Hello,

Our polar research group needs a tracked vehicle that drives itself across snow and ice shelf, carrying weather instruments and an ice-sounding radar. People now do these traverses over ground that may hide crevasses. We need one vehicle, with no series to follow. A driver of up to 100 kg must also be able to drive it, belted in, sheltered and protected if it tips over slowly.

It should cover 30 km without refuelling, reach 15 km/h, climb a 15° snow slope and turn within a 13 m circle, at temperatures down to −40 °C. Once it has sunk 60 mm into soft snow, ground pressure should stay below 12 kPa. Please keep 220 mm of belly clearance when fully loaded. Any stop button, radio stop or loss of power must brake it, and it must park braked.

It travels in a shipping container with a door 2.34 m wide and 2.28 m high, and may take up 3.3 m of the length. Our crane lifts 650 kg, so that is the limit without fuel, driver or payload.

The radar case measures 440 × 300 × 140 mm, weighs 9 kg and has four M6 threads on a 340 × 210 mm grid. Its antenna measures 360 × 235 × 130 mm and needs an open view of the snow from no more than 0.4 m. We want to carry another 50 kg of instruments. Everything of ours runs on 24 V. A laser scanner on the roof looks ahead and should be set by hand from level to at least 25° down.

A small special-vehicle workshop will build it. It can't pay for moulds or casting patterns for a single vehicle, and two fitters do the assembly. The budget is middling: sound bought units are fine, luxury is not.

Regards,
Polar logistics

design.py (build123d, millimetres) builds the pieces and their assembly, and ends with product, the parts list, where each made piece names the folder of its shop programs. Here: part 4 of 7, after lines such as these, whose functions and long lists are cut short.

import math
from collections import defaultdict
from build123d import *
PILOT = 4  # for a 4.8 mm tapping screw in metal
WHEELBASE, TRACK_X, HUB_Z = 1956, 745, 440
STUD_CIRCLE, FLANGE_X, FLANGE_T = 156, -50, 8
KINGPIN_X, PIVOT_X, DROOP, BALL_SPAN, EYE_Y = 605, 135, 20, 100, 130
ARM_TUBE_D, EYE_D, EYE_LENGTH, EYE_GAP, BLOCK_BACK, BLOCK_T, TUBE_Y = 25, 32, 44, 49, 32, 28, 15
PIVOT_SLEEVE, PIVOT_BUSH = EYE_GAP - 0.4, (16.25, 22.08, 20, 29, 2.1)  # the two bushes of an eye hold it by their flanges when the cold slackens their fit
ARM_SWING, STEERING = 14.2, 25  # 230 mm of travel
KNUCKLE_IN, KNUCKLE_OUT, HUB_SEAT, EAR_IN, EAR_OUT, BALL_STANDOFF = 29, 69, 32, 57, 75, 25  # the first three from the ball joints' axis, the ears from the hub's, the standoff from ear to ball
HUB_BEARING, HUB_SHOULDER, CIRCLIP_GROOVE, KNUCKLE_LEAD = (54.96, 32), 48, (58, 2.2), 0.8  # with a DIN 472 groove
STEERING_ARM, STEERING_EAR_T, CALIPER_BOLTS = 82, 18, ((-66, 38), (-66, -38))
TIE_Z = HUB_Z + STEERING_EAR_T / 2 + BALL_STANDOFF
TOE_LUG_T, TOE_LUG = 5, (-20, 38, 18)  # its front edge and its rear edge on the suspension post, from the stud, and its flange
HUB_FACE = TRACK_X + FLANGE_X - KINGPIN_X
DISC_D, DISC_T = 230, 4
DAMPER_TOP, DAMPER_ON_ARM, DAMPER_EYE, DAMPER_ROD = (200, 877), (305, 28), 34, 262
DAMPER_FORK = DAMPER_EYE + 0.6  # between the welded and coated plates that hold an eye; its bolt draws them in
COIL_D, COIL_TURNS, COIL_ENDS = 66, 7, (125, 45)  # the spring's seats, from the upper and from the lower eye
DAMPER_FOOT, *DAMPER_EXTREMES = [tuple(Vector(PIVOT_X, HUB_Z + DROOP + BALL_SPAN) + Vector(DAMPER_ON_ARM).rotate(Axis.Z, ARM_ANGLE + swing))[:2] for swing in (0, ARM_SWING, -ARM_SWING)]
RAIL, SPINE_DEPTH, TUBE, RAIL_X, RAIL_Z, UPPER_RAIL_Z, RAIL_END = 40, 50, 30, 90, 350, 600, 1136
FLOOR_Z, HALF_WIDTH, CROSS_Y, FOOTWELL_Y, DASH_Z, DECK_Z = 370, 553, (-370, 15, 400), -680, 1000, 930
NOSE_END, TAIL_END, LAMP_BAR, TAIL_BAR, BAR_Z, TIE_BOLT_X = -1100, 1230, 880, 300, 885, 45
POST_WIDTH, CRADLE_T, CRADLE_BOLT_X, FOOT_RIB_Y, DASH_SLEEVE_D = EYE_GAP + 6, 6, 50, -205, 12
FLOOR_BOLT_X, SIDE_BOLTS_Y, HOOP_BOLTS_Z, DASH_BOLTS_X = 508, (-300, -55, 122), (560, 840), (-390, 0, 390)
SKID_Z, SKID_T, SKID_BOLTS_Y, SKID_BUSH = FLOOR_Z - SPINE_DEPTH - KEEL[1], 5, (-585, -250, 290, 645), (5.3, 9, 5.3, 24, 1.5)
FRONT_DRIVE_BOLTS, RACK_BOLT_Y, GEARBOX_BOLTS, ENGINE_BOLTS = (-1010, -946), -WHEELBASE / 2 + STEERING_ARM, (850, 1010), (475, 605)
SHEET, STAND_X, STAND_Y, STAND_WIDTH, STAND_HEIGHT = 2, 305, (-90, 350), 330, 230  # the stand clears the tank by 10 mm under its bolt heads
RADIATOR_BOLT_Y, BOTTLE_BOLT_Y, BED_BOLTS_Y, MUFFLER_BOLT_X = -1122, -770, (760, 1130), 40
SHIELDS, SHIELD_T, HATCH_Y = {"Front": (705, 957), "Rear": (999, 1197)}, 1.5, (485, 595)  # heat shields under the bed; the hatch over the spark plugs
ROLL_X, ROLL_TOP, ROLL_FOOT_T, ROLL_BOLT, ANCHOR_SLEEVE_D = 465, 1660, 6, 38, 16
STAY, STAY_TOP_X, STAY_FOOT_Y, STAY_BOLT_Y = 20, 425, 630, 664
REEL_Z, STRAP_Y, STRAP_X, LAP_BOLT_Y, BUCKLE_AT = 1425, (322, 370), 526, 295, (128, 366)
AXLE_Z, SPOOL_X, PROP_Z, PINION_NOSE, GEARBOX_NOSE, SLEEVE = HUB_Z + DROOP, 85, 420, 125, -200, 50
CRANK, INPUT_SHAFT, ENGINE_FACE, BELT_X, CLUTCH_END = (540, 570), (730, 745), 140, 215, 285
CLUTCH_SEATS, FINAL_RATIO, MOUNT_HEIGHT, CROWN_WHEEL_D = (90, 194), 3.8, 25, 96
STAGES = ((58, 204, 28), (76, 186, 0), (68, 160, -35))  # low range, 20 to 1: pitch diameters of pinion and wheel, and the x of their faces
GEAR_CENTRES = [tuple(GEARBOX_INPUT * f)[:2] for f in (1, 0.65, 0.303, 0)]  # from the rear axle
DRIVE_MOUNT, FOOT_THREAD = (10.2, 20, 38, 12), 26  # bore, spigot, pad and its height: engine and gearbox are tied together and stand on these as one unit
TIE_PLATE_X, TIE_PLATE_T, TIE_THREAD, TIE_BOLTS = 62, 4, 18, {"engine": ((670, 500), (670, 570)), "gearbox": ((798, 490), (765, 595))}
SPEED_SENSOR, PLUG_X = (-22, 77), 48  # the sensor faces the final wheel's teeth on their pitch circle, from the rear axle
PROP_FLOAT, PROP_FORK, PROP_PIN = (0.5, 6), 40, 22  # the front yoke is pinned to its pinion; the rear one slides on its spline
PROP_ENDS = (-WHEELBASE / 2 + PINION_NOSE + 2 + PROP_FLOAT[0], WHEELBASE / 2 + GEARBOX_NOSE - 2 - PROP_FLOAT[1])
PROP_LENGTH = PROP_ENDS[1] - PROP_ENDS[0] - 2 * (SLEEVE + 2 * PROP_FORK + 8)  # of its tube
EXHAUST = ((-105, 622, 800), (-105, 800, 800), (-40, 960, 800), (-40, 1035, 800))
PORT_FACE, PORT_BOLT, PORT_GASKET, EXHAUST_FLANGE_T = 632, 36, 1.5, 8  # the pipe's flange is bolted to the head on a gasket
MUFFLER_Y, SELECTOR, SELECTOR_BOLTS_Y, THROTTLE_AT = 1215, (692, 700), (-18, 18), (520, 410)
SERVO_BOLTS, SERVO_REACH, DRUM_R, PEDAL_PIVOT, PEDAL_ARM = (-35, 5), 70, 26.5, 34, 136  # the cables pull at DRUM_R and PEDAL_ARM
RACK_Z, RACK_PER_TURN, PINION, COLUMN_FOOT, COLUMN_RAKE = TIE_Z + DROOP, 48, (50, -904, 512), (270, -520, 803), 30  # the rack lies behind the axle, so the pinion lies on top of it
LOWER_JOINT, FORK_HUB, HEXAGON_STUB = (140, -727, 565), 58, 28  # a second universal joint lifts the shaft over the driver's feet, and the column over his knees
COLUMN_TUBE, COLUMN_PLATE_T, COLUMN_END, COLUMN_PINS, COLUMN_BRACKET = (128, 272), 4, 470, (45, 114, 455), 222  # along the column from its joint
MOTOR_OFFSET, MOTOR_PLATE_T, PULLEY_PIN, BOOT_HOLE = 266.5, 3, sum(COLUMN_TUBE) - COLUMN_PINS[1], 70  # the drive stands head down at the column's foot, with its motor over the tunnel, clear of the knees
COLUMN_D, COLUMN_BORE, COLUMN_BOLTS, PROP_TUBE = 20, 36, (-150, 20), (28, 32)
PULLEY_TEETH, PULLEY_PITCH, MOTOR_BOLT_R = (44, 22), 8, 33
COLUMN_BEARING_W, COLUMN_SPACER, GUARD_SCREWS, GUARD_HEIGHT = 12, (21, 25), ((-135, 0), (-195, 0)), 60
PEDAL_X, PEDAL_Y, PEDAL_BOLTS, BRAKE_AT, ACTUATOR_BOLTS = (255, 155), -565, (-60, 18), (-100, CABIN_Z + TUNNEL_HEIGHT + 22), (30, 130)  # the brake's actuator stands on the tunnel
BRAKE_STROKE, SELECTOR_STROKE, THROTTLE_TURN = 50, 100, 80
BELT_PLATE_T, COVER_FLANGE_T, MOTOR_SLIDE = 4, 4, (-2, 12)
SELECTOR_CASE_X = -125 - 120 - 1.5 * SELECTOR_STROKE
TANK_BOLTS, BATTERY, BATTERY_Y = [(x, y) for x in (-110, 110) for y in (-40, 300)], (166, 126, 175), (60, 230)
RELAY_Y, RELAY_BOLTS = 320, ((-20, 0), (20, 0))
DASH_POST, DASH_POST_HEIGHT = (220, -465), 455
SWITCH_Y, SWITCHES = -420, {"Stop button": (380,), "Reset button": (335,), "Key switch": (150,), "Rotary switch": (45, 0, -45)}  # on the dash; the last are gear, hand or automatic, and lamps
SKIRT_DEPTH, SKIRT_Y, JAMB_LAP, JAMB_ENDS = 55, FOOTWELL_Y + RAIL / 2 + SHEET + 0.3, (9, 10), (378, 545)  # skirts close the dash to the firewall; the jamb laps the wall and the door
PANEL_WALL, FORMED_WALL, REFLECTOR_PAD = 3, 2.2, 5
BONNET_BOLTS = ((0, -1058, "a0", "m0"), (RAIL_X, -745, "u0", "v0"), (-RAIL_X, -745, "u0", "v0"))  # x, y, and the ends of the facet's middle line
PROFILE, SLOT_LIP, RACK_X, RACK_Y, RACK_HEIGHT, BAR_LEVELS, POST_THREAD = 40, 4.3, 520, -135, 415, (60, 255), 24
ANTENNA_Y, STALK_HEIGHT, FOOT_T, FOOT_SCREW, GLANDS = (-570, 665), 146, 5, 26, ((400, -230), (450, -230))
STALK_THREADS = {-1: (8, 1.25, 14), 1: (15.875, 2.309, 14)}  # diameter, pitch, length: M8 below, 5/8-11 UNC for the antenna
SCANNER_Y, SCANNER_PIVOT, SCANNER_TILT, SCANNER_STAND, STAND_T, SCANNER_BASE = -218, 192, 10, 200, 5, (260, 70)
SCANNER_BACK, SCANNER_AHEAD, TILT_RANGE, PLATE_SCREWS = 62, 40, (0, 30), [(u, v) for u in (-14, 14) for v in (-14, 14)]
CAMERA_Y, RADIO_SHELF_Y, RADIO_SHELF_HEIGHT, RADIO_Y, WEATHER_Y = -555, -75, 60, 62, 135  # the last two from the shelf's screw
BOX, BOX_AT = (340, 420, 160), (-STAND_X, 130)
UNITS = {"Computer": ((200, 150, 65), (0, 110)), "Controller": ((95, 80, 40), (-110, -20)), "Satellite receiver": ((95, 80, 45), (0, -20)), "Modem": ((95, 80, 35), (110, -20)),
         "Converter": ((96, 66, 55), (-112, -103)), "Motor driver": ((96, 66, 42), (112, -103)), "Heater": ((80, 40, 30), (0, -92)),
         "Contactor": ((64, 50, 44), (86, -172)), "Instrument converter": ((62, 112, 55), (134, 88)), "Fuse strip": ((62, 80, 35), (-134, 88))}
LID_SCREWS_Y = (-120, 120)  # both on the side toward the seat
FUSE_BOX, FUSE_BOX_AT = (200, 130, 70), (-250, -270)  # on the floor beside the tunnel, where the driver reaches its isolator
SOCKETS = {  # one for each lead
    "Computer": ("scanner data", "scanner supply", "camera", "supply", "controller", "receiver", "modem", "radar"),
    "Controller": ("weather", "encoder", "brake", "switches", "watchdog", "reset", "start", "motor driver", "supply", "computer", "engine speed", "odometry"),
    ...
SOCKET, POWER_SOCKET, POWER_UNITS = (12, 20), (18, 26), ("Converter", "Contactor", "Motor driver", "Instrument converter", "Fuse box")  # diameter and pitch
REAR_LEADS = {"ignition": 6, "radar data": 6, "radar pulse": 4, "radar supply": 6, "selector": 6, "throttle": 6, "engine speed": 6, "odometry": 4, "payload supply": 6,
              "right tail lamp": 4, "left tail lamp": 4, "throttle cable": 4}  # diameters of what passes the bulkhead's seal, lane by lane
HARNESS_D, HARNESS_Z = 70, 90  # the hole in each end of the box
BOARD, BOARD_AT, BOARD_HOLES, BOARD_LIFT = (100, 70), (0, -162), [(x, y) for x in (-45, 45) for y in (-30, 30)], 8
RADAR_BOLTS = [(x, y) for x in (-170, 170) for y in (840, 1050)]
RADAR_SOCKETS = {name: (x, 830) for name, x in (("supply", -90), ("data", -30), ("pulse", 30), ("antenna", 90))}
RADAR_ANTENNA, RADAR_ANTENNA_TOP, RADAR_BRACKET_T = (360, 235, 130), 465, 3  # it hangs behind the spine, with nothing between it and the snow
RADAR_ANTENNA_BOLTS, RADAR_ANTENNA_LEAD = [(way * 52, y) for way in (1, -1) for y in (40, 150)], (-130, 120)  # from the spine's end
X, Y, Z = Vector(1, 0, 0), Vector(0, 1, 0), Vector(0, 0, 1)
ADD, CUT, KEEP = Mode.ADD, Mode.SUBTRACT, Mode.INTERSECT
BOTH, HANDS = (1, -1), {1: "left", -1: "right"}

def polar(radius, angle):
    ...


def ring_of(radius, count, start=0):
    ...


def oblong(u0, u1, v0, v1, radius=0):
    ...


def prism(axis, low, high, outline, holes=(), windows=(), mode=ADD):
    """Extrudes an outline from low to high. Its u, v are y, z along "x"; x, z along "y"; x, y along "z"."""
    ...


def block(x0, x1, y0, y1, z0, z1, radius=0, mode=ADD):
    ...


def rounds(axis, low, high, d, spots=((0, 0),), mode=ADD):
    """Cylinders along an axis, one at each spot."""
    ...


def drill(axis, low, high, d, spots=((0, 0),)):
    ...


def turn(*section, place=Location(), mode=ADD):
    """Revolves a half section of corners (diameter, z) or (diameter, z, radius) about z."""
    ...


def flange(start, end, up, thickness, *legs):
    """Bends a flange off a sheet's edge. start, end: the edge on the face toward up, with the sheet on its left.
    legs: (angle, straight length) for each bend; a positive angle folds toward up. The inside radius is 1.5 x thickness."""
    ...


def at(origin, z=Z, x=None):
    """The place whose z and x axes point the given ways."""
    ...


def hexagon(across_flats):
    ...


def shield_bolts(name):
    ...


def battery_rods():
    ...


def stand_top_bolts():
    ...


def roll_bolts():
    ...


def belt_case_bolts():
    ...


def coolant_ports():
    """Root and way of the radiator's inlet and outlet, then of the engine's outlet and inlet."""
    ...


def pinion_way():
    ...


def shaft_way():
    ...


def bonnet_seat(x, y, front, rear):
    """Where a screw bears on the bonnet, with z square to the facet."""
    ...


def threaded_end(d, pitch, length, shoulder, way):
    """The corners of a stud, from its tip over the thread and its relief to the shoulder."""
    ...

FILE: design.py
def make_antenna_stalk():
    with BuildPart() as part:
        turn(*threaded_end(*STALK_THREADS[-1], 0, -1), (20, 0), (20, STALK_HEIGHT), *threaded_end(*STALK_THREADS[1], STALK_HEIGHT, 1)[::-1])
    return part.part


def make_antenna_foot():
    """The stalk stands at the origin; the screw lies toward +y."""
    with BuildPart() as part:
        prism("z", 0, FOOT_T, oblong(-20, 20, -18, FOOT_SCREW + 14, 4), [(0, 0, 8.5), (0, FOOT_SCREW, 6.6)])
    return part.part


def make_antenna():
    with BuildPart() as part:
        turn((0, 0), (44, 0), (52, 16, 6), (172, 22, 4), (180, 34, 4), (110, 48, 150), (0, 53))
        rounds("z", -8, 22, 15, [(45, 0)])  # TNC socket
        drill("z", 0, 21, 15.875)
    return part.part


def make_scanner_base():
    x, y = SCANNER_BASE
    with BuildPart() as part:
        prism("z", 0, STAND_T, oblong(-x / 2, x / 2, -y / 2, y / 2, 4), [(0, -14, 6.6), (0, 14, 6.6)])
    return part.part

def make_scanner_stand():
    """A U on its base plate, with the scanner's pivot through both uprights."""
    flat, pivot = SCANNER_STAND / 2 - 2.5 * STAND_T, SCANNER_PIVOT - PROFILE - STAND_T
    with BuildPart() as part:
        prism("z", 0, STAND_T, oblong(-flat, flat, -25, 25), [(0, -14, 6.6), (0, 14, 6.6)])
        flange((flat, -25, STAND_T), (flat, 25, STAND_T), Z, STAND_T, (90, pivot + 14))
        flange((-flat, 25, STAND_T), (-flat, -25, STAND_T), Z, STAND_T, (90, pivot + 14))
        drill("x", -SCANNER_STAND, SCANNER_STAND, 8.2, [(0, pivot)])
        drill("x", -SCANNER_STAND, SCANNER_STAND, 5, [(u, pivot + v) for u, v in PLATE_SCREWS])
    return part.part


def make_scanner_cradle():
    """About the pivot: a back plate behind the scanner, and two arms between the uprights."""
    flat, back, (y, z) = SCANNER_STAND / 2 - 3.5 * STAND_T, SCANNER_BACK - SCANNER_AHEAD, PLATE_SCREWS[0]
    radius, start, (low, high) = math.hypot(y, z), math.degrees(math.atan2(z, y)), TILT_RANGE
    with BuildPart() as part:
        prism("y", back, back + STAND_T, oblong(-flat, flat, -30, 30), [(way * 35, 12, 6.6) for way in BOTH])
        flange((flat, back, -30), (flat, back, 30), -Y, STAND_T, (90, back + 24))
        flange((-flat, back, 30), (-flat, back, -30), -Y, STAND_T, (90, back + 24))
        drill("x", -SCANNER_STAND, SCANNER_STAND, 8.2)
        with BuildSketch(Plane.YZ):  # the stop screw's slot
            SlotArc(Edge.make_three_point_arc(*(polar(radius, start - tilt) for tilt in (low + 0.7, (low + high) / 2, high - 0.7))), 5.5)
        extrude(amount=SCANNER_STAND, both=True, mode=CUT)
    return part.part


def make_clamp_plate():
    with BuildPart() as part:
        prism("z", 0, STAND_T, oblong(-36, 36, -32, 32, 14), [(0, 0, 8.4), *((u, v, 5.5) for u, v in PLATE_SCREWS)])
    return part.part


def make_scanner_housing():
    """Head down: the plugs point up."""
    with BuildPart() as part:
        prism("z", 5, 92, [(-54, -58, 45), (54, -58, 45), (54, SCANNER_BACK, 6), (-54, SCANNER_BACK, 6)])
        prism("x", -60, 60, [(-60, 0), (64, 0), (64, 92), (-20, 92), (-60, 70)], mode=KEEP)
        block(54, 80, 15, 58, 58, 100, 4)
        rounds("z", 92, 120, 15, [(x, 25) for x in (-32, 0, 32)])
        drill("y", 48, SCANNER_BACK, 6, [(way * 35, 12) for way in BOTH])
    return part.part


def make_scanner_hood():
    with BuildPart() as part:
        turn((0, 5), (104, 5), (102, -10), (92, -54), (104, -56), (104, -84), (96, -90), (0, -90), place=Pos(0, -4, 0))
        block(-48, 48, 10, 60, -88, 5, 8)
    return part.part


def make_camera():
    with BuildPart() as part:
        block(-38, 38, -28, 32, 18, 66, 5)
        block(-42, 42, -40, 34, 66, 70, 4)
        block(-26, 26, -22, 22, 0, 18, 4)
        prism("z", 0, 4, oblong(-14, 14, 0, 58, 5), [(0, 46, 6.6)])
        rounds("y", -34, -28, 30, [(0, 42)])
    return part.part


def make_radio_shelf():
    with BuildPart() as part:
        prism("z", 0, SHEET, oblong(-45, 45, -14, 16), [(0, 0, 6.6)])
        flange((45, 16, SHEET), (-45, 16, SHEET), Z, SHEET, (90, RADIO_SHELF_HEIGHT - 5 * SHEET), (-90, 155))
        drill("z", RADIO_SHELF_HEIGHT - SHEET, RADIO_SHELF_HEIGHT, 6.6, [(0, RADIO_Y), (0, WEATHER_Y)])
    return part.part


def make_radio():
    with BuildPart() as part:
        turn((0, 0), (44, 0), (44, 40), (28, 48), (28, 105), (12, 112), (12, 125), (0, 125))
        drill("z", 0, 14, 6)
    return part.part


def make_whip():
    with BuildPart() as part:
        turn((0, 125), (12, 125), (12, 230), (7, 280), (6, 328), (0, 330))
    return part.part


def make_weather_sensor():
    with BuildPart() as part:
        turn((0, 0), (56, 0), (56, 78), (62, 80), (62, 88), (0, 90))
        drill("z", 0, 14, 6)
    return part.part


def make_gland():
    with BuildPart() as part:
        prism("z", 0, 6, hexagon(24))
        turn((13, -10), (20, -10), (20, 6), (24, 8), (24, 22), (18, 28), (13, 28))
        drill("z", 0, 6, 13)
    return part.part


# ---------------------------------------------------------------- electrics

def tray(x, y, height):
    """A tray on z = 0, x by y over its outer faces, with open corners."""
    u, v = x / 2 - 2.5 * SHEET, y / 2 - 2.5 * SHEET
    corners = [(-u, -v), (u, -v), (u, v), (-u, v)]
    prism("z", 0, SHEET, corners)
    for a, b in zip(corners, [*corners[1:], corners[0]]):
        flange((*a, SHEET), (*b, SHEET), Z, SHEET, (90, height - 2.5 * SHEET))


def unit_size(name):
    return FUSE_BOX if name == "Fuse box" else UNITS[name][0]


def unit_bolts(name):
    return [(way * (unit_size(name)[0] / 2 - 12), 0) for way in BOTH]


def fuse_box_bolts():
    return [(FUSE_BOX_AT[0] + x, FUSE_BOX_AT[1] + y) for x, y in unit_bolts("Fuse box")]


def sockets(name):
    """A unit's sockets, in rows from its front edge: their diameter, and the place of each."""
    (x, y, _), (d, pitch) = unit_size(name), POWER_SOCKET if name in POWER_UNITS else SOCKET
    across = min((x - 2) // pitch, len(SOCKETS[name]))
    return d, {lead: ((k % across - (across - 1) / 2) * pitch, (k // across + 0.5) * pitch - y / 2 - 1) for k, lead in enumerate(SOCKETS[name])}


def lane(k):
    """A lead's place in a 70 mm hole."""
    return [*ring_of(25, 14), *ring_of(14, 8), (0, 0)][k]


def make_instrument_box():
    with BuildPart() as part:
        tray(*BOX)
        drill("z", 0, SHEET, 8.5, [(x, y - BOX_AT[1]) for x, y in stand_top_bolts()])
        drill("z", 0, SHEET, 4.5, [(x + u, y + v) for name, (_, (x, y)) in UNITS.items() for u, v in unit_bolts(name)])
        drill("z", 0, SHEET, 4.2, [(BOARD_AT[0] + x, BOARD_AT[1] + y) for x, y in BOARD_HOLES])
        drill("x", 0, BOX[0], PILOT, [(y, BOX[2] - 12) for y in LID_SCREWS_Y])
        drill("y", -BOX[1], BOX[1], HARNESS_D, [(0, HARNESS_Z)])
    return part.part


def make_box_lid():
    with BuildPart() as part:
        tray(BOX[0] + 2 * SHEET, BOX[1] + 2 * SHEET + 1, 30)
        drill("x", 0, BOX[0], 5.5, [(y, 12 + 2.5 * SHEET) for y in LID_SCREWS_Y])
    return part.part


def make_unit(name):
    """A cased unit with its sockets, and cooling ribs behind them."""
    (x, y, z), (d, spots) = unit_size(name), sockets(name)
    ribs = max(v for _, v in spots.values()) + d / 2 + 2
    with BuildPart() as part:
        block(-x / 2, x / 2, -y / 2, y / 2, 0, z, 4)
        for u in range(10 - x // 2, x // 2 - 10, 12) if ribs < y / 2 - 8 else ():
            block(u, u + 6, ribs, y / 2, z - 6, z, mode=CUT)
        rounds("z", z, z + 10, d, spots.values())
        drill("z", 0, 10, 4, unit_bolts(name))
    return part.part


def make_fuse_box():
    """Behind its sockets lie the lid over its fuses and relays, and the isolator's knob."""
    (x, y, z), (d, spots) = FUSE_BOX, sockets("Fuse box")
    with BuildPart() as part:
        block(-x / 2, x / 2, -y / 2, y / 2, 0, z, 8)
        rounds("z", z, z + 10, d, spots.values())
        block(6 - x / 2, x / 2 - 76, -6, y / 2 - 6, z, z + 8, 6)
        rounds("z", z, z + 8, 58, [(x / 2 - 38, 29)])
        block(x / 2 - 64, x / 2 - 12, 23, 35, z + 8, z + 28, 5)
        drill("z", 0, 10, 4, unit_bolts("Fuse box"))
    return part.part


def make_stop_board():
    with BuildPart() as part:
        prism("z", 0, 1.6, oblong(-BOARD[0] / 2, BOARD[0] / 2, -BOARD[1] / 2, BOARD[1] / 2, 3), [(*c, 3.2) for c in BOARD_HOLES])
    return part.part


def make_battery():
    x, y, z = BATTERY
    with BuildPart() as part:
        block(-x / 2, x / 2, -y / 2, y / 2, 0, z, 5)
        fillet(part.edges().group_by(Axis.Z)[-1], 4)
        rounds("z", z, z + 12, 14, [(way * 55, -46) for way in BOTH])
    return part.part


def make_terminal_fuse():
    """Clamped on a battery's post at the origin, which it covers; a fused lead leaves each end."""
    with BuildPart() as part:
        block(-11, 11, -42, 12, 0, 16, 4)
        drill("z", 0, 12, 14)
    return part.part


def make_starter_relay():
    """Two studs for the starter's cable, and the coil's socket between them."""
    with BuildPart() as part:
        block(-30, 30, -20, 20, 0, 50, 8)
        rounds("z", 50, 62, 12, [(u, 0) for u in (-20, 0, 20)])
        drill("z", 0, 12, 6, RELAY_BOLTS)
    return part.part


def make_battery_clamp():
    """Lies on the battery, with a tab over each long side."""
    half, reach = BATTERY[0] / 2 + 14, BATTERY[1] / 2 - 1.5 * SHEET + 0.3
    with BuildPart() as part:
        block(-half, half, -20, 20, 0, SHEET, 6)
        block(-25, 25, -reach, reach, 0, SHEET)
        for way in BOTH:
            flange((way * 25, way * reach, SHEET), (-way * 25, way * reach, SHEET), Z, SHEET, (-90, 16))
        drill("z", 0, SHEET, 6.6, [(x - STAND_X, 0) for x, _ in battery_rods()[:2]])
    return part.part


def make_clinch_nut(d, shank_d, across, high):
    with BuildPart() as part:
        turn((d, -0.9), (shank_d, -0.9), (shank_d, 0), (across, 0), (across, high), (d, high))
    return part.part


def make_grommet(hole, lip=3):
    """Sits in a 2 mm sheet that stands on z = 0."""
    bore = hole - 2 * lip
    with BuildPart() as part:
        turn((bore, -3), (hole + 6, -3), (hole + 8, 0), (hole, 0), (hole, SHEET), (hole + 1.6, SHEET), (hole - 2, SHEET + 3), (bore, SHEET + 3))
    return part.part


def make_harness_seal():
    """A grommet with a membrane, which is pierced for each lead and closes round it."""
    with BuildPart() as part:
        add(make_grommet(HARNESS_D))
        prism("z", 0, SHEET, HARNESS_D - 4, [(u, -v, d) for k, d in enumerate(REAR_LEADS.values()) for u, v in [lane(k)]])
    return part.part


def make_ice_radar():
    with BuildPart() as part:
        block(-220, 220, 795, 1095, 0, 140, 20)
        block(-225, 225, 790, 1100, 100, 110, 24)
        rounds("z", 140, 158, 16, RADAR_SOCKETS.values())
        drill("z", 0, 14, 6, RADAR_BOLTS)
    return part.part


def make_radar_bracket():
    """Its leg is welded to the spine's last tie at y = 0; the antenna hangs under z = 0."""
    t, half, root = RADAR_BRACKET_T, RAIL_X - RAIL / 2 - 4, 2.5 * RADAR_BRACKET_T
    end = RADAR_ANTENNA_BOLTS[1][1] + 15
    with BuildPart() as part:
        prism("z", 0, t, [(-half, root), (half, root), (half, end, 10), (-half, end, 10)], [(*c, 6.6) for c in RADAR_ANTENNA_BOLTS], [oblong(-36, 36, 55, end - 18, 12)])
        flange((-half, root, t), (half, root, t), Z, t, (-90, RADAR_ANTENNA_TOP - RAIL_Z + 8))
    return part.part


def make_radar_antenna():
    """Two bow-ties under a metal shield, which look down through the plastic sole."""
    x, y, z = RADAR_ANTENNA
    with BuildPart() as part:
        block(-x / 2, x / 2, 12, 12 + y, -z, 0, 20)
        chamfer(part.edges().group_by(Axis.Z)[0], 10)
        rounds("z", 0, 18, 16, [RADAR_ANTENNA_LEAD])
        drill("z", -14, 0, 6, RADAR_ANTENNA_BOLTS)
    return part.part


def make_payload_socket():
    """Its threaded shank passes the bed's rim at z = 0; the lead enters from below."""
    with BuildPart() as part:
        turn((0, -24), (12, -24), (12, -14), (20, -14), (20, 0), (24, 0), (24, 12), (22, 14), (0, 14))
    return part.part


def make_link_antenna():
    """Its hollow stud passes the roof at z = 0, and carries the socket."""
    with BuildPart() as part:
        turn((0, -24), (12, -24), (12, -14), (20, -14), (20, 0), (80, 0), (80, 10, 4), (60, 18, 20), (0, 18))
    return part.part


# ---------------------------------------------------------------- assembly

places, bodies = defaultdict(list), defaultdict(list, frame=[])
order, joins, joints, loops, couples, springs, stops, cables = ([] for _ in range(8))


class Bench:
    """Steps of assembly: those of the vehicle itself, or of a group that is built aside."""

    def __init__(self, name=None, body="frame"):
        self.name, self.body, self.steps = name, body, [] if name else order

    def step(self, copies, way=Z, travel=60, **how):
        self.steps.append({"put": copies, **(how or {"from": way, "travel": travel} if self.steps else {})})

    def copy(self, piece, place, body=None):
        places[piece].append(place)
        bodies[body or self.body].append(name := f"{piece}-{len(places[piece])}")
        return name

    def put(self, piece, *spots, way=Z, travel=60, body=None, join=(), **how):
        """Copies of one piece that come the same way. join: how they are fixed, then to what."""
        copies = [self.copy(piece, place, body) for place in spots]
        self.step(copies, way, travel, **how)
        joins.extend([copy, other, join[0]] for copy in copies for other in join[1:])
        return copies if len(copies) > 1 else copies[0]

    def unit(self, *parts, way=Z, travel=60, **how):
        """The parts (piece, place, body) of one bought unit."""
        copies = [self.copy(*part) for part in parts]
        self.step(copies, way, travel, **how)
        return copies

    def fasten(self, piece, way, *points, body=None, travel=None, then=()):
        """Screws or nuts that bear at the points and come from way. then: the further moves of their way out."""
        length = float(piece.rpartition("x")[2]) if "x" in piece.split()[-1] else 20
        travel = travel or length + 2
        return self.put(piece, *(at(p, way) for p in points), way=way, travel=travel, body=body, **({"path": [way * travel, *then]} if then else {}))

    def fit(self, group, way=Z, travel=60, **how):
        order.append({"group": group.name, "steps": group.steps})
        self.step(["@" + group.name], way, travel, **how)


def joint(name, kind, on, moves, point, axis, **more):
    joints.append({"name": name, "type": kind, "on": on, "moves": moves, "at": point, "axis": axis, **more})


def weld(copy, *others):
    joins.extend([copy, other, "weld"] for other in others)


def across(y, z):
    return at((0, y, z))


def along(x, y0, y1, z, face=Z):
    return at((x, (y0 + y1) / 2, z), face, Y)


def upright(x, y, z0, z1, face=Y):
    return at((x, y, (z0 + z1) / 2), face, Z)


def on_side(x):
    """For a plate that is drawn in the vehicle's y and z."""
    return at((x, 0, 0), Z, Y)


def weld_chassis():
    jig, outer, edge = Bench("chassis"), HALF_WIDTH - TUBE / 2, RAIL_X + RAIL / 2
    rail, upper, foot, arm = {}, {}, {}, {}
    rail[1], rail[-1] = jig.put("Spine rail", *(along(s * RAIL_X, -RAIL_END, RAIL_END, FLOOR_Z - SPINE_DEPTH / 2, -Z) for s in BOTH))
    jig.put("End tie", across(RAIL / 2 - RAIL_END, RAIL_Z), join=("weld", *rail.values()))
    ties = jig.put("Spine tie", *(across(y, RAIL_Z) for y in (*CROSS_Y, RAIL_END - RAIL / 2)), join=("weld", *rail.values()))
    jig.put("Radar bracket", Pos(0, RAIL_END, RADAR_ANTENNA_TOP), way=Y, join=("weld", ties[-1]))
    jig.put("Front cradle", Pos(0, 0, FLOOR_Z), join=("weld", *rail.values()))
    jig.put("Rear cradle", Pos(0, 0, FLOOR_Z - DRIVE_MOUNT[3]), join=("weld", *rail.values()))
    for s in BOTH:
        jig.put("Keel", at((s * RAIL_X, 0, SKID_Z), Z, Y), way=-Z, join=("weld", rail[s]))
    hoops = defaultdict(list)
    for s in BOTH:
        arms = jig.put("Outrigger", *(at((s * (edge + HALF_WIDTH - TUBE) / 2, y, FLOOR_Z - TUBE / 2), Z, s * X) for y in (*CROSS_Y, *[FOOT_RIB_Y] * (s > 0))), join=("weld", rail[s]))
        sill = jig.put("Side rail", along(s * outer, CROSS_Y[0] - TUBE / 2, CROSS_Y[2] + TUBE / 2, FLOOR_Z - TUBE / 2, s * X), way=s * X, join=("weld", *arms))
        jig.put("Anchor sleeve", Pos(s * outer, LAP_BOLT_Y, FLOOR_Z - TUBE), join=("weld", sill))
        if s > 0:
            jig.put("Buckle plate", Pos(0, 0, FLOOR_Z - ROLL_FOOT_T), join=("weld", rail[s], arms[2]))
            jig.put("Pedal tray", Pos(0, 0, FLOOR_Z), way=-Y, join=("weld", rail[s], arms[0]))
        hoops[DASH_Z].append(jig.put("Front hoop post", upright(s * outer, CROSS_Y[0], FLOOR_Z, DASH_Z - TUBE, s * X), join=("weld", sill)))
        hoops[DECK_Z].append(jig.put("Rear hoop post", upright(s * outer, CROSS_Y[2], FLOOR_Z, DECK_Z - TUBE, s * X), join=("weld", sill)))
        foot[s] = jig.put("Footwell post", upright(s * RAIL_X, FOOTWELL_Y, FLOOR_Z, DASH_Z), join=("weld", rail[s]))
        for end in BOTH:
            posts = jig.put("Suspension post", *(at((s * edge, end * WHEELBASE / 2 + way * EYE_Y, 0), Z, s * X) for way in BOTH), way=s * X, join=("weld", rail[s]))
            span = (WHEELBASE - RAIL_END, RAIL_END) if end > 0 else (-RAIL_END, FOOTWELL_Y - RAIL / 2)
            upper[s, end] = jig.put("Rear upper rail" if end > 0 else "Front upper rail", along(s * RAIL_X, *span, UPPER_RAIL_Z), join=("weld", *posts, *[foot[s]] * (end < 0)))
            if end > 0:
                jig.put(f"Toe lug{' right' * (s < 0)}", at((s * edge, WHEELBASE / 2 + STEERING_ARM, RACK_Z), Z, Y * s), way=-s * X, travel=45, join=("weld", posts[0], rail[s], upper[s, end]))
    jig.put("End tie", across(RAIL / 2 - RAIL_END, UPPER_RAIL_Z), join=("weld", upper[1, -1], upper[-1, -1]))
    jig.put("Spine tie", across(RAIL_END - RAIL / 2, UPPER_RAIL_Z), join=("weld", upper[1, 1], upper[-1, 1]))
    towers = {end: jig.put("Damper tower", *(Pos(0, end * WHEELBASE / 2 + way * (DAMPER_FORK + 3) / 2, 0) for way in BOTH), join=("weld", upper[1, end], upper[-1, end])) for end in BOTH}
    dash = jig.put("Dash tube", across(CROSS_Y[0], DASH_Z - TUBE / 2), join=("weld", *hoops[DASH_Z]))
    jig.put("Dash sleeve", *(at((COLUMN_FOOT[0] + x, CROSS_Y[0] - TUBE / 2, DASH_Z - TUBE / 2), Y) for x in COLUMN_BOLTS), way=Y, join=("weld", dash))
    hoop = jig.put("Hoop tube", across(CROSS_Y[2], DECK_Z - TUBE / 2), join=("weld", *hoops[DECK_Z]))
    jig.put("Anchor sleeve", *(Pos(x, CROSS_Y[2], DECK_Z - TUBE) for x in roll_bolts()), join=("weld", hoop))
    nose, bed = {}, {}
    for s in BOTH:
        jig.put("Dash stay", along(s * RAIL_X, FOOTWELL_Y + RAIL / 2, CROSS_Y[0] - TUBE / 2, DASH_Z - TUBE / 2), join=("weld", foot[s], dash))
        nose[s] = jig.put("Nose rail", along(s * RAIL_X, NOSE_END, FOOTWELL_Y - RAIL / 2, DECK_Z - TUBE / 2), join=("weld", foot[s], *towers[-1]))
        bed[s] = jig.put("Bed rail", along(s * RAIL_X, CROSS_Y[2] + TUBE / 2, TAIL_END, DECK_Z - TUBE / 2), join=("weld", hoop, *towers[1]))
        jig.put("Anchor sleeve", Pos(s * RAIL_X, STAY_BOLT_Y, DECK_Z - TUBE), join=("weld", bed[s]))
    bar = jig.put("Lamp bar", across(NOSE_END + TUBE / 2, BAR_Z), way=-Y, join=("weld", *nose.values()))
    jig.put("Tail bar", at((0, TAIL_END - TUBE / 2, BAR_Z), Y), way=Y, join=("weld", *bed.values()))
    for k, bolt in enumerate(BONNET_BOLTS):
        jig.put("Rear bonnet bracket" if k else "Front bonnet bracket", bonnet_seat(*bolt) * Pos(0, 0, -FORMED_WALL), join=("weld", nose[1 if bolt[0] > 0 else -1] if k else bar))
    return jig


def column_way():
    return Vector(0, *polar(1, COLUMN_RAKE))


def on_column(x=0, z=0):
    return at(COLUMN_FOOT, column_way()) * Pos(x, 0, z)


def head_down():
    """Turns a piece end for end about the middle of the column's tube."""
    return Pos(0, 0, sum(COLUMN_TUBE)) * Rot(180, 0, 0)


def on_steering_motor():
    return on_column(-MOTOR_OFFSET) * head_down() * Rot(0, 0, 90)


def fit_driveline(car):
    front, rear, floor = -WHEELBASE / 2, WHEELBASE / 2, (FLOOR_Z, FLOOR_Z + CRADLE_T)
    under = lambda piece, ys: car.fasten(piece, -Z, *((s * CRADLE_BOLT_X, y, floor[0]) for y in ys for s in BOTH))
    for name in SHIELDS:
        car.put(f"{name} heat shield", Pos(0, 0, DECK_Z - TUBE), path=[-Z * 20, X * 500])
        car.fasten("Tapping screw 4.8x13", -Z, *((*c, DECK_Z - TUBE - SHIELD_T) for c in shield_bolts(name)))
    car.put("Muffler", Pos(0, MUFFLER_Y, EXHAUST[3][2]), way=Y, travel=200)
    car.fasten("Tapping screw 4.8x13", Y, *((s * MUFFLER_BOLT_X, TAIL_END + 3, BAR_Z) for s in BOTH))
    inlet, exhaust, (px, _, pz) = (EXHAUST[3][0], MUFFLER_Y - 78, EXHAUST[3][2]), Bench("exhaust"), EXHAUST[0]
    car.put("Exhaust clamp", at(inlet, Y, -Z), way=-Y, travel=20, join=("clamp", "Muffler-1"))
    pipe = exhaust.put("Exhaust pipe", Location())
    exhaust.put("Exhaust flange", Pos(px, PORT_FACE + PORT_GASKET, pz), way=-Y, travel=30, join=("weld", pipe))
    exhaust.put("Exhaust bellows", at(EXHAUST[3], Y), way=Y, travel=30, join=("weld", pipe))
    car.fit(exhaust, path=[-Y * 230, -X * 300, Y * 200])
    car.put("Exhaust gasket", Pos(px, PORT_FACE, pz), way=-Y, travel=20)
    mounts, cradle = [(s * CRADLE_BOLT_X, y) for y in (*ENGINE_BOLTS, *GEARBOX_BOLTS) for s in BOTH], FLOOR_Z - DRIVE_MOUNT[3]
    car.put("Drive mount", *(Pos(*c, cradle + CRADLE_T) for c in mounts), travel=20)
    box = car.unit(("Gearbox case", Pos(0, rear, AXLE_Z), "frame"), ("Rear spool", at((0, rear, AXLE_Z), X, Z), "rear axle"), ("Gearbox take-off", at((0, rear + GEARBOX_NOSE, PROP_Z), -Y), "propeller shaft"),
                   ("Gearbox input shaft", at((0, *INPUT_SHAFT), X), "driven clutch"), ("Selector rod", at((0, *SELECTOR), -X), "selector"),
                   *((f"{name} layshaft", at((0, rear + y, AXLE_Z + z), X), f"{name.lower()} layshaft") for name, (y, z) in zip(("First", "Second"), GEAR_CENTRES[1:])), path=[(0, -900, 0), (0, 0, 900)])
    car.put("Speed sensor", at((-62, rear + SPEED_SENSOR[0], AXLE_Z + SPEED_SENSOR[1]), -X), way=-X, travel=30)
    shaft = Bench("propeller shaft", "propeller shaft")
    tube = shaft.put("Propeller tube", at((0, (sum(PROP_ENDS) - PROP_LENGTH) / 2, PROP_Z), Y))
    for y, way in zip(PROP_ENDS, (Y, -Y)):
        centre = Vector(0, y, PROP_Z) + way * (SLEEVE + PROP_FORK)
        yokes = shaft.unit(("Weld yoke", at(centre, way, Z)), ("Propeller cross", at(centre, way)), ("Slip yoke", at(centre, -way)), way=-way, travel=20)
        joins.append([yokes[0], tube, "weld"])
    car.fit(shaft, -Y, 2000)
    engine = car.unit(("Engine", Pos(0, *CRANK), "frame"), ("Crankshaft", at((0, *CRANK), X), "crankshaft"), path=[(0, -500, 0), (0, 0, 900)])
    car.fasten("Flange bolt M8x25", Y, *((px, PORT_FACE + PORT_GASKET + EXHAUST_FLANGE_T, pz + s * PORT_BOLT) for s in BOTH))
    for s in BOTH:
        car.put("Tie plate", at((s * (TIE_PLATE_X + TIE_PLATE_T / 2) - TIE_PLATE_T / 2, 0, 0), X, Y), way=X * s, travel=30)
        car.fasten("Flange bolt M10x20", X * s, *((s * (TIE_PLATE_X + TIE_PLATE_T), *c) for spots in TIE_BOLTS.values() for c in spots))
    car.put("Drive mount", *(at((*c, cradle), -Z) for c in mounts), way=-Z)
    car.put("Large washer M10", *(at((*c, cradle - DRIVE_MOUNT[3]), -Z) for c in mounts), way=-Z)
    car.fasten("Bolt M10x55", -Z, *((*c, cradle - DRIVE_MOUNT[3] - 2.5) for c in mounts))
    rack = car.unit(("Rack housing", Pos(0, RACK_BOLT_Y, RACK_Z), "frame"), ("Steering rack", at((0, RACK_BOLT_Y, RACK_Z), X), "rack"), ("Rack pinion", at(PINION, pinion_way(), cross_axes()[0]), "steering shaft"), way=-Y, travel=400)
    under("Flange bolt M10x20", [RACK_BOLT_Y])
    drive = car.unit(("Front drive case", Pos(0, front, AXLE_Z), "frame"), ("Front spool", at((0, front, AXLE_Z), X, Z), "front axle"), ("Front drive pinion", at((0, front + PINION_NOSE, PROP_Z), Y), "propeller shaft"), way=-Y, travel=400)
    under("Flange bolt M10x20", FRONT_DRIVE_BOLTS)
    car.put("Pin 6x32", at((-16, PROP_ENDS[0] + PROP_PIN, PROP_Z), X), way=X, travel=40, body="propeller shaft", join=("press", drive[2]))

    slope, apart = Vector(0, *INPUT_SHAFT) - Vector(0, *CRANK), math.dist(CRANK, INPUT_SHAFT)
    case = lambda z: at((ENGINE_FACE + z, *CRANK), X, slope)
    car.put("Belt case plate", case(0), way=X, travel=200)
    car.fasten("Cap screw M6x16", X, *((ENGINE_FACE + BELT_PLATE_T, y, z + s * r) for (y, z), r in ((CRANK, 50), (INPUT_SHAFT, 36)) for s in BOTH))
    clutches = []
    for name, centre, body in (("Drive clutch", CRANK, "crankshaft"), ("Driven clutch", INPUT_SHAFT, "driven clutch")):
        clutches.append(car.put(name, at((0, *centre), X), way=X, travel=140, body=body))
        car.fasten("Flange bolt M10x25", X, (CLUTCH_END, *centre), body=body)
    belt = car.put("Drive belt", case(BELT_X - ENGINE_FACE), in_place="wound")  # an endless belt, rolled over the spread sheaves
    car.put("Belt cover", case(BELT_PLATE_T), way=X, travel=170)
    car.fasten("Button screw M5x10", X, *((case(BELT_PLATE_T + COVER_FLANGE_T) * Pos(*c)).position for c in belt_case_bolts()))

    servo, plate = Bench("throttle servo"), at((-170, *THROTTLE_AT), -X, -Y)
    servo.put("Servo plate", plate)
    servo.fasten("Cable adjuster", Z, (plate * Pos(DRUM_R, SERVO_REACH + 19.5, 68)).position)
    servo.fasten("Lock nut M8", -Z, (plate * Pos(DRUM_R, SERVO_REACH + 16.5, 68)).position)
    servo.unit(("Throttle servo case", plate * Pos(0, 0, 3), "frame"), ("Throttle drum", plate * Pos(0, 10, 3), "throttle"), way=-X)
    servo.fasten("Button screw M6x12", X, *((plate * Pos(0, v)).position for v in SERVO_BOLTS))
    car.fit(servo, -X, 100)
    car.fasten("Cap screw M6x16", -X, *((plate * Pos(u, SERVO_REACH, 3)).position for u in (-20, 20)))
    car.put("Airbox", Pos(-215, CRANK[0], CRANK[1] + 232), way=-X, travel=40, join=("clamp", engine[0]))
    car.put("Selector bracket", Pos(-62, SELECTOR[0], SELECTOR[1] - 22), way=-X, travel=30)
    car.fasten("Cap screw M6x16", -X, *((-66, SELECTOR[0] + y, SELECTOR[1] - 55) for y in SELECTOR_BOLTS_Y))
    actuator = at((SELECTOR_CASE_X, *SELECTOR), X, Z)
    car.unit(("Selector actuator case", actuator, "frame"), ("Selector actuator rod", actuator * Pos(0, 0, 70 + SELECTOR_STROKE / 2), "selector"), way=-X, travel=30)
    car.fasten("Button screw M6x10", -Z, *((SELECTOR_CASE_X + z, SELECTOR[0], SELECTOR[1] - 26) for z in ACTUATOR_BOLTS))
    for piece, y in (("Radiator", RADIATOR_BOLT_Y), ("Coolant bottle", BOTTLE_BOLT_Y)):
        car.put(piece, Pos(0, y, UPPER_RAIL_Z + RAIL / 2), way=-Y if y < -1000 else X, travel=300)
        car.fasten("Tapping screw 4.8x13", Z, *((s * RAIL_X, y, UPPER_RAIL_Z + RAIL / 2 + 4) for s in BOTH), travel=210)
    for k, (root, way) in enumerate(coolant_ports()):
        hose = car.put("Coolant hose end", at(root, way), way=way, travel=36, join=("press", engine[0] if k > 1 else "Radiator-1"))
        car.put("Coolant clip", at(root + way * 18, way, X if k < 2 else -Y), way=way, travel=30, join=("clamp", hose))

    joint("drive", "hinge", "frame", "rear axle", (0, rear, AXLE_Z), X)
    joint("front axle", "hinge", "frame", "front axle", (0, front, AXLE_Z), X)
    joint("propeller shaft", "hinge", "frame", "propeller shaft", (0, rear + GEARBOX_NOSE, PROP_Z), Y)
    joint("driven clutch", "hinge", "frame", "driven clutch", (0, *INPUT_SHAFT), X)
    joint("crankshaft", "hinge", "frame", "crankshaft", (0, *CRANK), X)
    joint("gear selector", "slide", "frame", "selector", (-62, *SELECTOR), X, range=[-SELECTOR_STROKE / 2, SELECTOR_STROKE / 2])
    joint("throttle", "hinge", "frame", "throttle", (plate * Pos(0, 10, 50)).position, X, range=[0, THROTTLE_TURN])
    train = [("driven clutch", box[3]), ("first layshaft", box[5]), ("second layshaft", box[6]), ("drive", box[1])]
    for (name, _), (y, z) in zip(train[1:3], GEAR_CENTRES[1:]):
        joint(name, "hinge", "frame", name, (0, rear + y, AXLE_Z + z), X)
    for (pinion, wheel, _), (fast, small), (slow, large) in reversed(list(zip(STAGES, train, train[1:]))):
        couples.append({"follows": fast, "drive": slow, "ratio": -wheel / pinion, "between": [small, large], "unit": True})
    couples.extend([{"follows": "propeller shaft", "drive": "drive", "ratio": FINAL_RATIO, "between": [box[2], box[1]], "unit": True},
                    {"follows": "front axle", "drive": "propeller shaft", "ratio": 1 / FINAL_RATIO, "between": [drive[1], drive[2]], "unit": True},
                    {"follows": "crankshaft", "drive": "driven clutch", "between": clutches, "belt": belt}])
    return rack


def cross_axes():
    """The pins of the two universal joints: the pinion's, the steering shaft's lower and upper ones, and the column's."""
    first, last = pinion_way().cross(shaft_way()).normalized(), shaft_way().cross(column_way()).normalized()
    return first, shaft_way().cross(first), shaft_way().cross(last), last


def fit_lower_joint(car):
    pins = cross_axes()
    car.unit(("Pinion fork", at(LOWER_JOINT, -pinion_way(), pins[0]), "steering shaft"), ("Lower cross", at(LOWER_JOINT, pins[0].cross(pins[1]), pins[0]), "lower cross"),
             ("Lower fork", at(LOWER_JOINT, shaft_way(), pins[1]), "upper shaft"), path=[pinion_way() * 130, X * 500])


def fit_steering(car, rack):
    up, (low, high), pins = column_way(), COLUMN_TUBE, cross_axes()
    column = at(COLUMN_FOOT, up, pins[3])
    pin = lambda bench, place, z, body, held: bench.put("Pin 6x32", place * at((-16, 0, z), X), way=Plane(place).x_dir, travel=40, body=body, join=("press", held))
    car.unit(("Steering shaft", at(COLUMN_FOOT, -shaft_way(), pins[2]), "upper shaft"), ("Joint cross", at(COLUMN_FOOT, pins[2].cross(pins[3]), pins[2]), "joint cross"), ("Column fork", column, "column"), path=[shaft_way() * 100, Y * 500])
    bench, drive, motor = Bench("steering column"), on_column() * head_down(), on_steering_motor()
    tube = bench.put("Column tube", on_column())
    bench.put("Column bracket", on_column(), way=up, travel=30, join=("weld", tube))
    bench.put("Motor plate", drive, way=-up, travel=30, join=("weld", tube))
    for z, way in ((low, -up), (high - COLUMN_BEARING_W, up)):
        rings = bench.unit(("Column bearing outer ring", on_column(z=z), "frame"), ("Column bearing inner ring", on_column(z=z), "column"), way=way, travel=20)
        joins.append([rings[0], tube, "press"])
        if z == low:
            bench.put("Column spacer", on_column(z=low + COLUMN_BEARING_W), way=up, travel=180, body="column")
    encoder = bench.unit(("Encoder case", drive, "frame"), ("Encoder hub", on_column(z=high), "column"), way=up, travel=20)
    joins.append([encoder[0], tube, "clamp"])
    bar = bench.put("Steering column", column, way=up, travel=300, body="column", join=("clamp", encoder[1]))
    large = bench.put("Column pulley", column * head_down(), way=-up, travel=110, body="column")
    pin(bench, column, COLUMN_PINS[1], "column", bar)
    spindle = bench.unit(("Steering gearmotor", motor, "frame"), ("Steering gearmotor shaft", motor, "steering motor"), way=up, travel=70)[1]
    bench.fasten("Cap screw M6x16", -up, *((motor * Pos(*c, high + MOTOR_PLATE_T)).position for c in ring_of(MOTOR_BOLT_R, 4, 45)))
    small = bench.put("Motor pulley", motor, way=-up, travel=70, body="steering motor")
    pin(bench, motor, PULLEY_PIN, "steering motor", spindle)
    belt = bench.put("Steering belt", drive * Pos(0, 0, high + 40) * Rot(0, 0, 180), in_place="wound")  # an endless belt, slipped on with the motor slid in
    bench.put("Belt guard", drive * Pos(0, 0, high + MOTOR_PLATE_T), way=-up, travel=110)
    bench.fasten("Tapping screw 4.8x16", up, *((drive * Pos(*c, high)).position for c in GUARD_SCREWS))
    car.fit(bench, path=[up * 35, Y * 400])
    car.fasten("Bolt M6x45", -Y, *((COLUMN_FOOT[0] + x, CROSS_Y[0] - TUBE / 2, DASH_Z - TUBE / 2) for x in COLUMN_BOLTS))
    car.fasten("Lock nut M6", Y, *((COLUMN_FOOT[0] + x, CROSS_Y[0] + TUBE / 2 + COLUMN_PLATE_T, DASH_Z - TUBE / 2) for x in COLUMN_BOLTS), travel=13)
    pin(car, column, COLUMN_PINS[0], "column", bar)
    fit_equipment(car)
    car.put("Steering wheel", column, way=up, travel=40, body="column")
    pin(car, column, COLUMN_PINS[2], "column", bar)
    dash = Bench("dash")
    shelf, skirt = dash.put("Dash shelf", Pos(0, 0, DASH_Z)), (0, SKIRT_Y, DASH_Z - SKIRT_DEPTH / 2)
    dash.put("Dash skirt", *(at(skirt, Z * s, X * s) for s in BOTH), way=-Z, join=("weld", shelf))
    dash.put("Middle dash skirt", Pos(skirt), way=-Z, join=("weld", shelf))
    for piece, xs in SWITCHES.items():
        dash.put(piece, *(Pos(x, SWITCH_Y, DASH_Z + SHEET) for x in xs), travel=45)
        dash.put("Stop button nut", *(at((x, SWITCH_Y, DASH_Z), -Z) for x in xs), way=-Z, travel=45)
    dash.put("Dash post", Pos(*DASH_POST, DASH_Z + SHEET))
    dash.fasten("Flange bolt M8x16", -Z, (*DASH_POST, DASH_Z))
    car.fit(dash)
    car.fasten("Tapping screw 4.8x13", Z, *((x, CROSS_Y[0], DASH_Z + SHEET) for x in DASH_BOLTS_X))

    lock = STEERING_ARM * math.sin(math.radians(STEERING))
    joint("steering", "slide", "frame", "rack", (0, RACK_BOLT_Y, RACK_Z), X, range=[-lock, lock])
    joint("steering shaft", "hinge", "frame", "steering shaft", PINION, pinion_way())
    joint("column", "hinge", "frame", "column", on_column(z=high).position, up)
    joint("lower cross", "hinge", "steering shaft", "lower cross", LOWER_JOINT, pins[0])
    joint("upper shaft", "hinge", "lower cross", "upper shaft", LOWER_JOINT, pins[1])
    joint("joint cross", "hinge", "upper shaft", "joint cross", COLUMN_FOOT, pins[2])
    joint("steering motor", "hinge", "frame", "steering motor", (motor * Pos(0, 0, high)).position, up)
    loops.extend({"between": ["joint cross", "column"], "at": Vector(COLUMN_FOOT) + pins[3] * 18 * end, "axis": pins[3]} for end in BOTH)
    couples.extend([{"follows": "steering shaft", "drive": "steering", "ratio": -360 / RACK_PER_TURN, "between": [rack[2], rack[1]], "unit": True},
                    {"follows": "steering motor", "drive": "column", "between": [small, large], "belt": belt}])

def build_corner(car, name, side, axle):
    """Wishbones, knuckle, hub, half-shaft and damper."""
    way = mirror_for(side)
    spot = lambda x, y, z: Vector(side * x, axle + y, z)
    place = lambda p, z=Z, x=None: at(spot(*p), way(z), x and way(x))
    out, body = way(X), lambda part: f"{name} {part}"
    slope = Vector(KINGPIN_X - PIVOT_X, 0, -DROOP).normalized()
    normal, hub_at = slope.cross(Y), lambda x: place((KINGPIN_X + x, 0, HUB_Z), X, Z)
    steered, end_name = axle < 0, "Front" if axle < 0 else "Rear"

    corner = Bench(body("corner"), body("knuckle"))
    knuckle = corner.put("Knuckle left" if side > 0 else "Knuckle right", Pos(spot(KINGPIN_X, 0, HUB_Z)))
    outer, inner = corner.unit(("Hub bearing outer ring", hub_at(HUB_SEAT), body("knuckle")), ("Hub bearing inner ring", hub_at(HUB_SEAT), body("hub")), way=out, travel=45)
    joins.append([outer, knuckle, "press"])
    corner.put("Hub circlip", hub_at(HUB_SEAT + HUB_BEARING[1]), in_place="opened")
    spindle = Bench(body("hub"), body("hub"))
    hub = spindle.put("Hub", hub_at(0), join=("press", inner))
    disc = HUB_FACE - FLANGE_T - DISC_T
    spindle.put("Brake disc", hub_at(disc), way=-out)
    spindle.fasten("Bolt M10x35", -out, *(spot(KINGPIN_X + disc, y, HUB_Z + z) for y, z in ring_of(STUD_CIRCLE / 2, 4)))
    corner.fit(spindle, out, 50)
    corner.put("Brake caliper", place((KINGPIN_X, 0, HUB_Z), X, -Y), way=-Y, travel=100)
    corner.fasten("Flange bolt M8x25", -out, *(spot(KINGPIN_X + KNUCKLE_IN - 8, y, HUB_Z + z) for y, z in CALIPER_BOLTS))

    for level, part in ((-1, "lower wishbone"), (1, "upper wishbone")):
        pivot, ball = Vector(PIVOT_X, 0, AXLE_Z + level * BALL_SPAN), Vector(KINGPIN_X, 0, HUB_Z + level * BALL_SPAN)
        arm = Bench(body(part), body(part))
        holder = arm.put("Ball joint block", place(ball, normal, slope))
        eyes, tubes = [], []
        for end in BOTH:
            run = ball - slope * BLOCK_BACK + Y * end * TUBE_Y - pivot - Y * end * EYE_Y
            tubes.append(arm.put(f"{part.capitalize()} tube", place(pivot + Y * end * EYE_Y, run.cross(Y * end).cross(run), run), way=way(-slope), travel=20, join=("weld", holder)))
            eyes.append(arm.put("Wishbone eye", place(pivot + Y * (end * EYE_Y - EYE_LENGTH / 2), Y), way=way(-slope), travel=40, join=("weld", tubes[-1])))
        if level > 0:
            seat = place(pivot + slope * DAMPER_ON_ARM[0] - normal * ARM_TUBE_D / 2, normal, slope)
            shelf = arm.put("Damper plate", seat, way=-Z, join=("weld", *tubes))
            arm.put("Damper lug", *(seat * Pos(0, end * (DAMPER_FORK + 3) / 2, 0) for end in BOTH), join=("weld", shelf))
        for end, eye in zip(BOTH, eyes):
            for face in BOTH:
                arm.put("Pivot bush", place(pivot + Y * (end * EYE_Y + face * EYE_LENGTH / 2), Y * -face), way=Y * face, travel=30, join=("press", eye))
            arm.put("Pivot sleeve", place(pivot + Y * (end * EYE_Y - PIVOT_SLEEVE / 2), Y), way=Y * end, body="frame")
        housing = arm.unit(("Ball joint housing", place(ball, normal * -level), body(part)), ("Ball joint stud", place(ball, Z * -level), body("knuckle")), way=way(normal * -level), travel=40)[0]
        joins.append([housing, holder, "press"])
        arm.put("Ball joint circlip", place(ball + normal * level * BLOCK_T / 2, normal * level), in_place="opened")
        corner.fit(arm, Z * level, 50)
        corner.fasten("Lock nut M12", Z * -level, spot(KINGPIN_X, 0, HUB_Z + level * EAR_IN))
        joint(body("suspension" if level < 0 else "upper pivot"), "hinge", "frame", body(part), spot(*pivot), -side * Y, **({"range": [-ARM_SWING, ARM_SWING], "holds_by": "load"} if level < 0 else {}))

    inboard, outboard, spool = Vector(PIVOT_X, 0, AXLE_Z), Vector(KINGPIN_X, 0, HUB_Z), "front axle" if steered else "rear axle"
    cups = corner.unit(("Inner joint", place(inboard, -X, Z), spool), ("Joint cage", place(inboard, X, Z), body("inner cage")), ("Half-shaft", place(inboard, slope, Z), body("half-shaft")),
                       ("Joint cage", place(outboard, X, Z), body("outer cage")), ("Outer joint", hub_at(0), body("hub")), way=-out, travel=640)
    joins.append([cups[0], "Front spool-1" if steered else "Rear spool-1", "press"])  # a spline with a snap ring
    corner.fasten("Flange nut M16", out, spot(KINGPIN_X + HUB_FACE - 8, 0, HUB_Z), body=body("hub"))
    root, tip = Vector(PIVOT_X, STEERING_ARM, RACK_Z), Vector(KINGPIN_X, STEERING_ARM, TIE_Z)
    corner.unit(("Tie rod", place(root, Z, X), body("tie rod")), ("Tie rod stud", place(root, -X), "rack" if steered else "frame"), ("Tie rod stud", place(tip, -Z), body("knuckle")), path=[Z * 34, -out * 45, -Z * 20, Y * 150])
    corner.fasten("Lock nut M12", -Z, spot(KINGPIN_X, STEERING_ARM, HUB_Z - STEERING_EAR_T / 2))
    car.fit(corner, out, 500)
    if not steered:
        car.fasten("Lock nut M12", -out, spot(PIVOT_X - BALL_STANDOFF - TOE_LUG_T, STEERING_ARM, RACK_Z), travel=28.5)
    for end in BOTH:
        car.fasten("Bolt M10x70", Y * end, *(spot(PIVOT_X, end * (EYE_Y + POST_WIDTH / 2), AXLE_Z + level * BALL_SPAN) for level in BOTH))
        for level in BOTH:
            car.fasten("Lock nut M10", Y * -end, spot(PIVOT_X, end * (EYE_Y - POST_WIDTH / 2), AXLE_Z + level * BALL_SPAN), then=[Z * 80, out * 500] * (level > 0 and not steered))

    top, foot = Vector(DAMPER_TOP[0], 0, DAMPER_TOP[1]), Vector(DAMPER_FOOT[0], 0, DAMPER_FOOT[1])
    down = (foot - top).normalized()
    damper = car.unit((f"{end_name} damper body", place(top, down, X), body("damper")), (f"{end_name} damper rod", place(foot, -down, X), body("damper rod")), (f"{end_name} coil spring", place(top + down * COIL_ENDS[0], down), body("damper")), path=[way(Vector(40, 0, 15)), way(Vector(30, 0, 60)), out * 400])
    for eye, carrier in ((top, "frame"), (foot, body("upper wishbone"))):
        car.fasten("Bolt M10x55", -Y, spot(*(eye - Y * (DAMPER_FORK / 2 + 3))), body=carrier, then=[out * 40 + Z * 30])
        car.fasten("Lock nut M10", Y, spot(*(eye + Y * (DAMPER_FORK / 2 + 3))), body=carrier, then=[out * 40 + Z * 30])

    joint(body("kingpin"), "ball", body("lower wishbone"), body("knuckle"), spot(KINGPIN_X, 0, HUB_Z - BALL_SPAN), Z)
    joint(body("tie rod"), "ball", "rack" if steered else "frame", body("tie rod"), spot(*root), way(slope))
    joint(body("damper eye"), "hinge", "frame", body("damper"), spot(*top), Y)
    joint(body("damper"), "slide", body("damper"), body("damper rod"), spot(*(top + down * 200)), way(down))
    joint(body("sprocket"), "hinge", body("knuckle"), body("hub"), hub_at(HUB_SEAT + 16).position, X)
    joint(body("inner cage"), "hinge", spool, body("inner cage"), spot(*inboard), Z)
    joint(body("inner joint"), "hinge", body("inner cage"), body("half-shaft"), spot(*inboard), Y)
    joint(body("outer cage"), "hinge", body("half-shaft"), body("outer cage"), spot(*outboard), Y)
    loops.extend([{"between": [body("upper wishbone"), body("knuckle")], "type": "ball", "at": spot(KINGPIN_X, 0, HUB_Z + BALL_SPAN)},
                  {"between": [body("tie rod"), body("knuckle")], "type": "ball", "at": spot(*tip)},
                  {"between": [body("damper rod"), body("upper wishbone")], "at": spot(*foot), "axis": Y},
                  *({"between": [body("outer cage"), body("hub")], "at": spot(*(outboard + Z * 26 * end)), "axis": Z} for end in BOTH)])
    springs.append({"copy": damper[2], "from": [body("damper"), spot(*(top + down * COIL_ENDS[0]))], "to": [body("damper rod"), spot(*(foot - down * COIL_ENDS[1]))]})
    stops.extend({"joint": body("suspension"), "at": way * ARM_SWING, "between": damper[:2]} for way in BOTH)
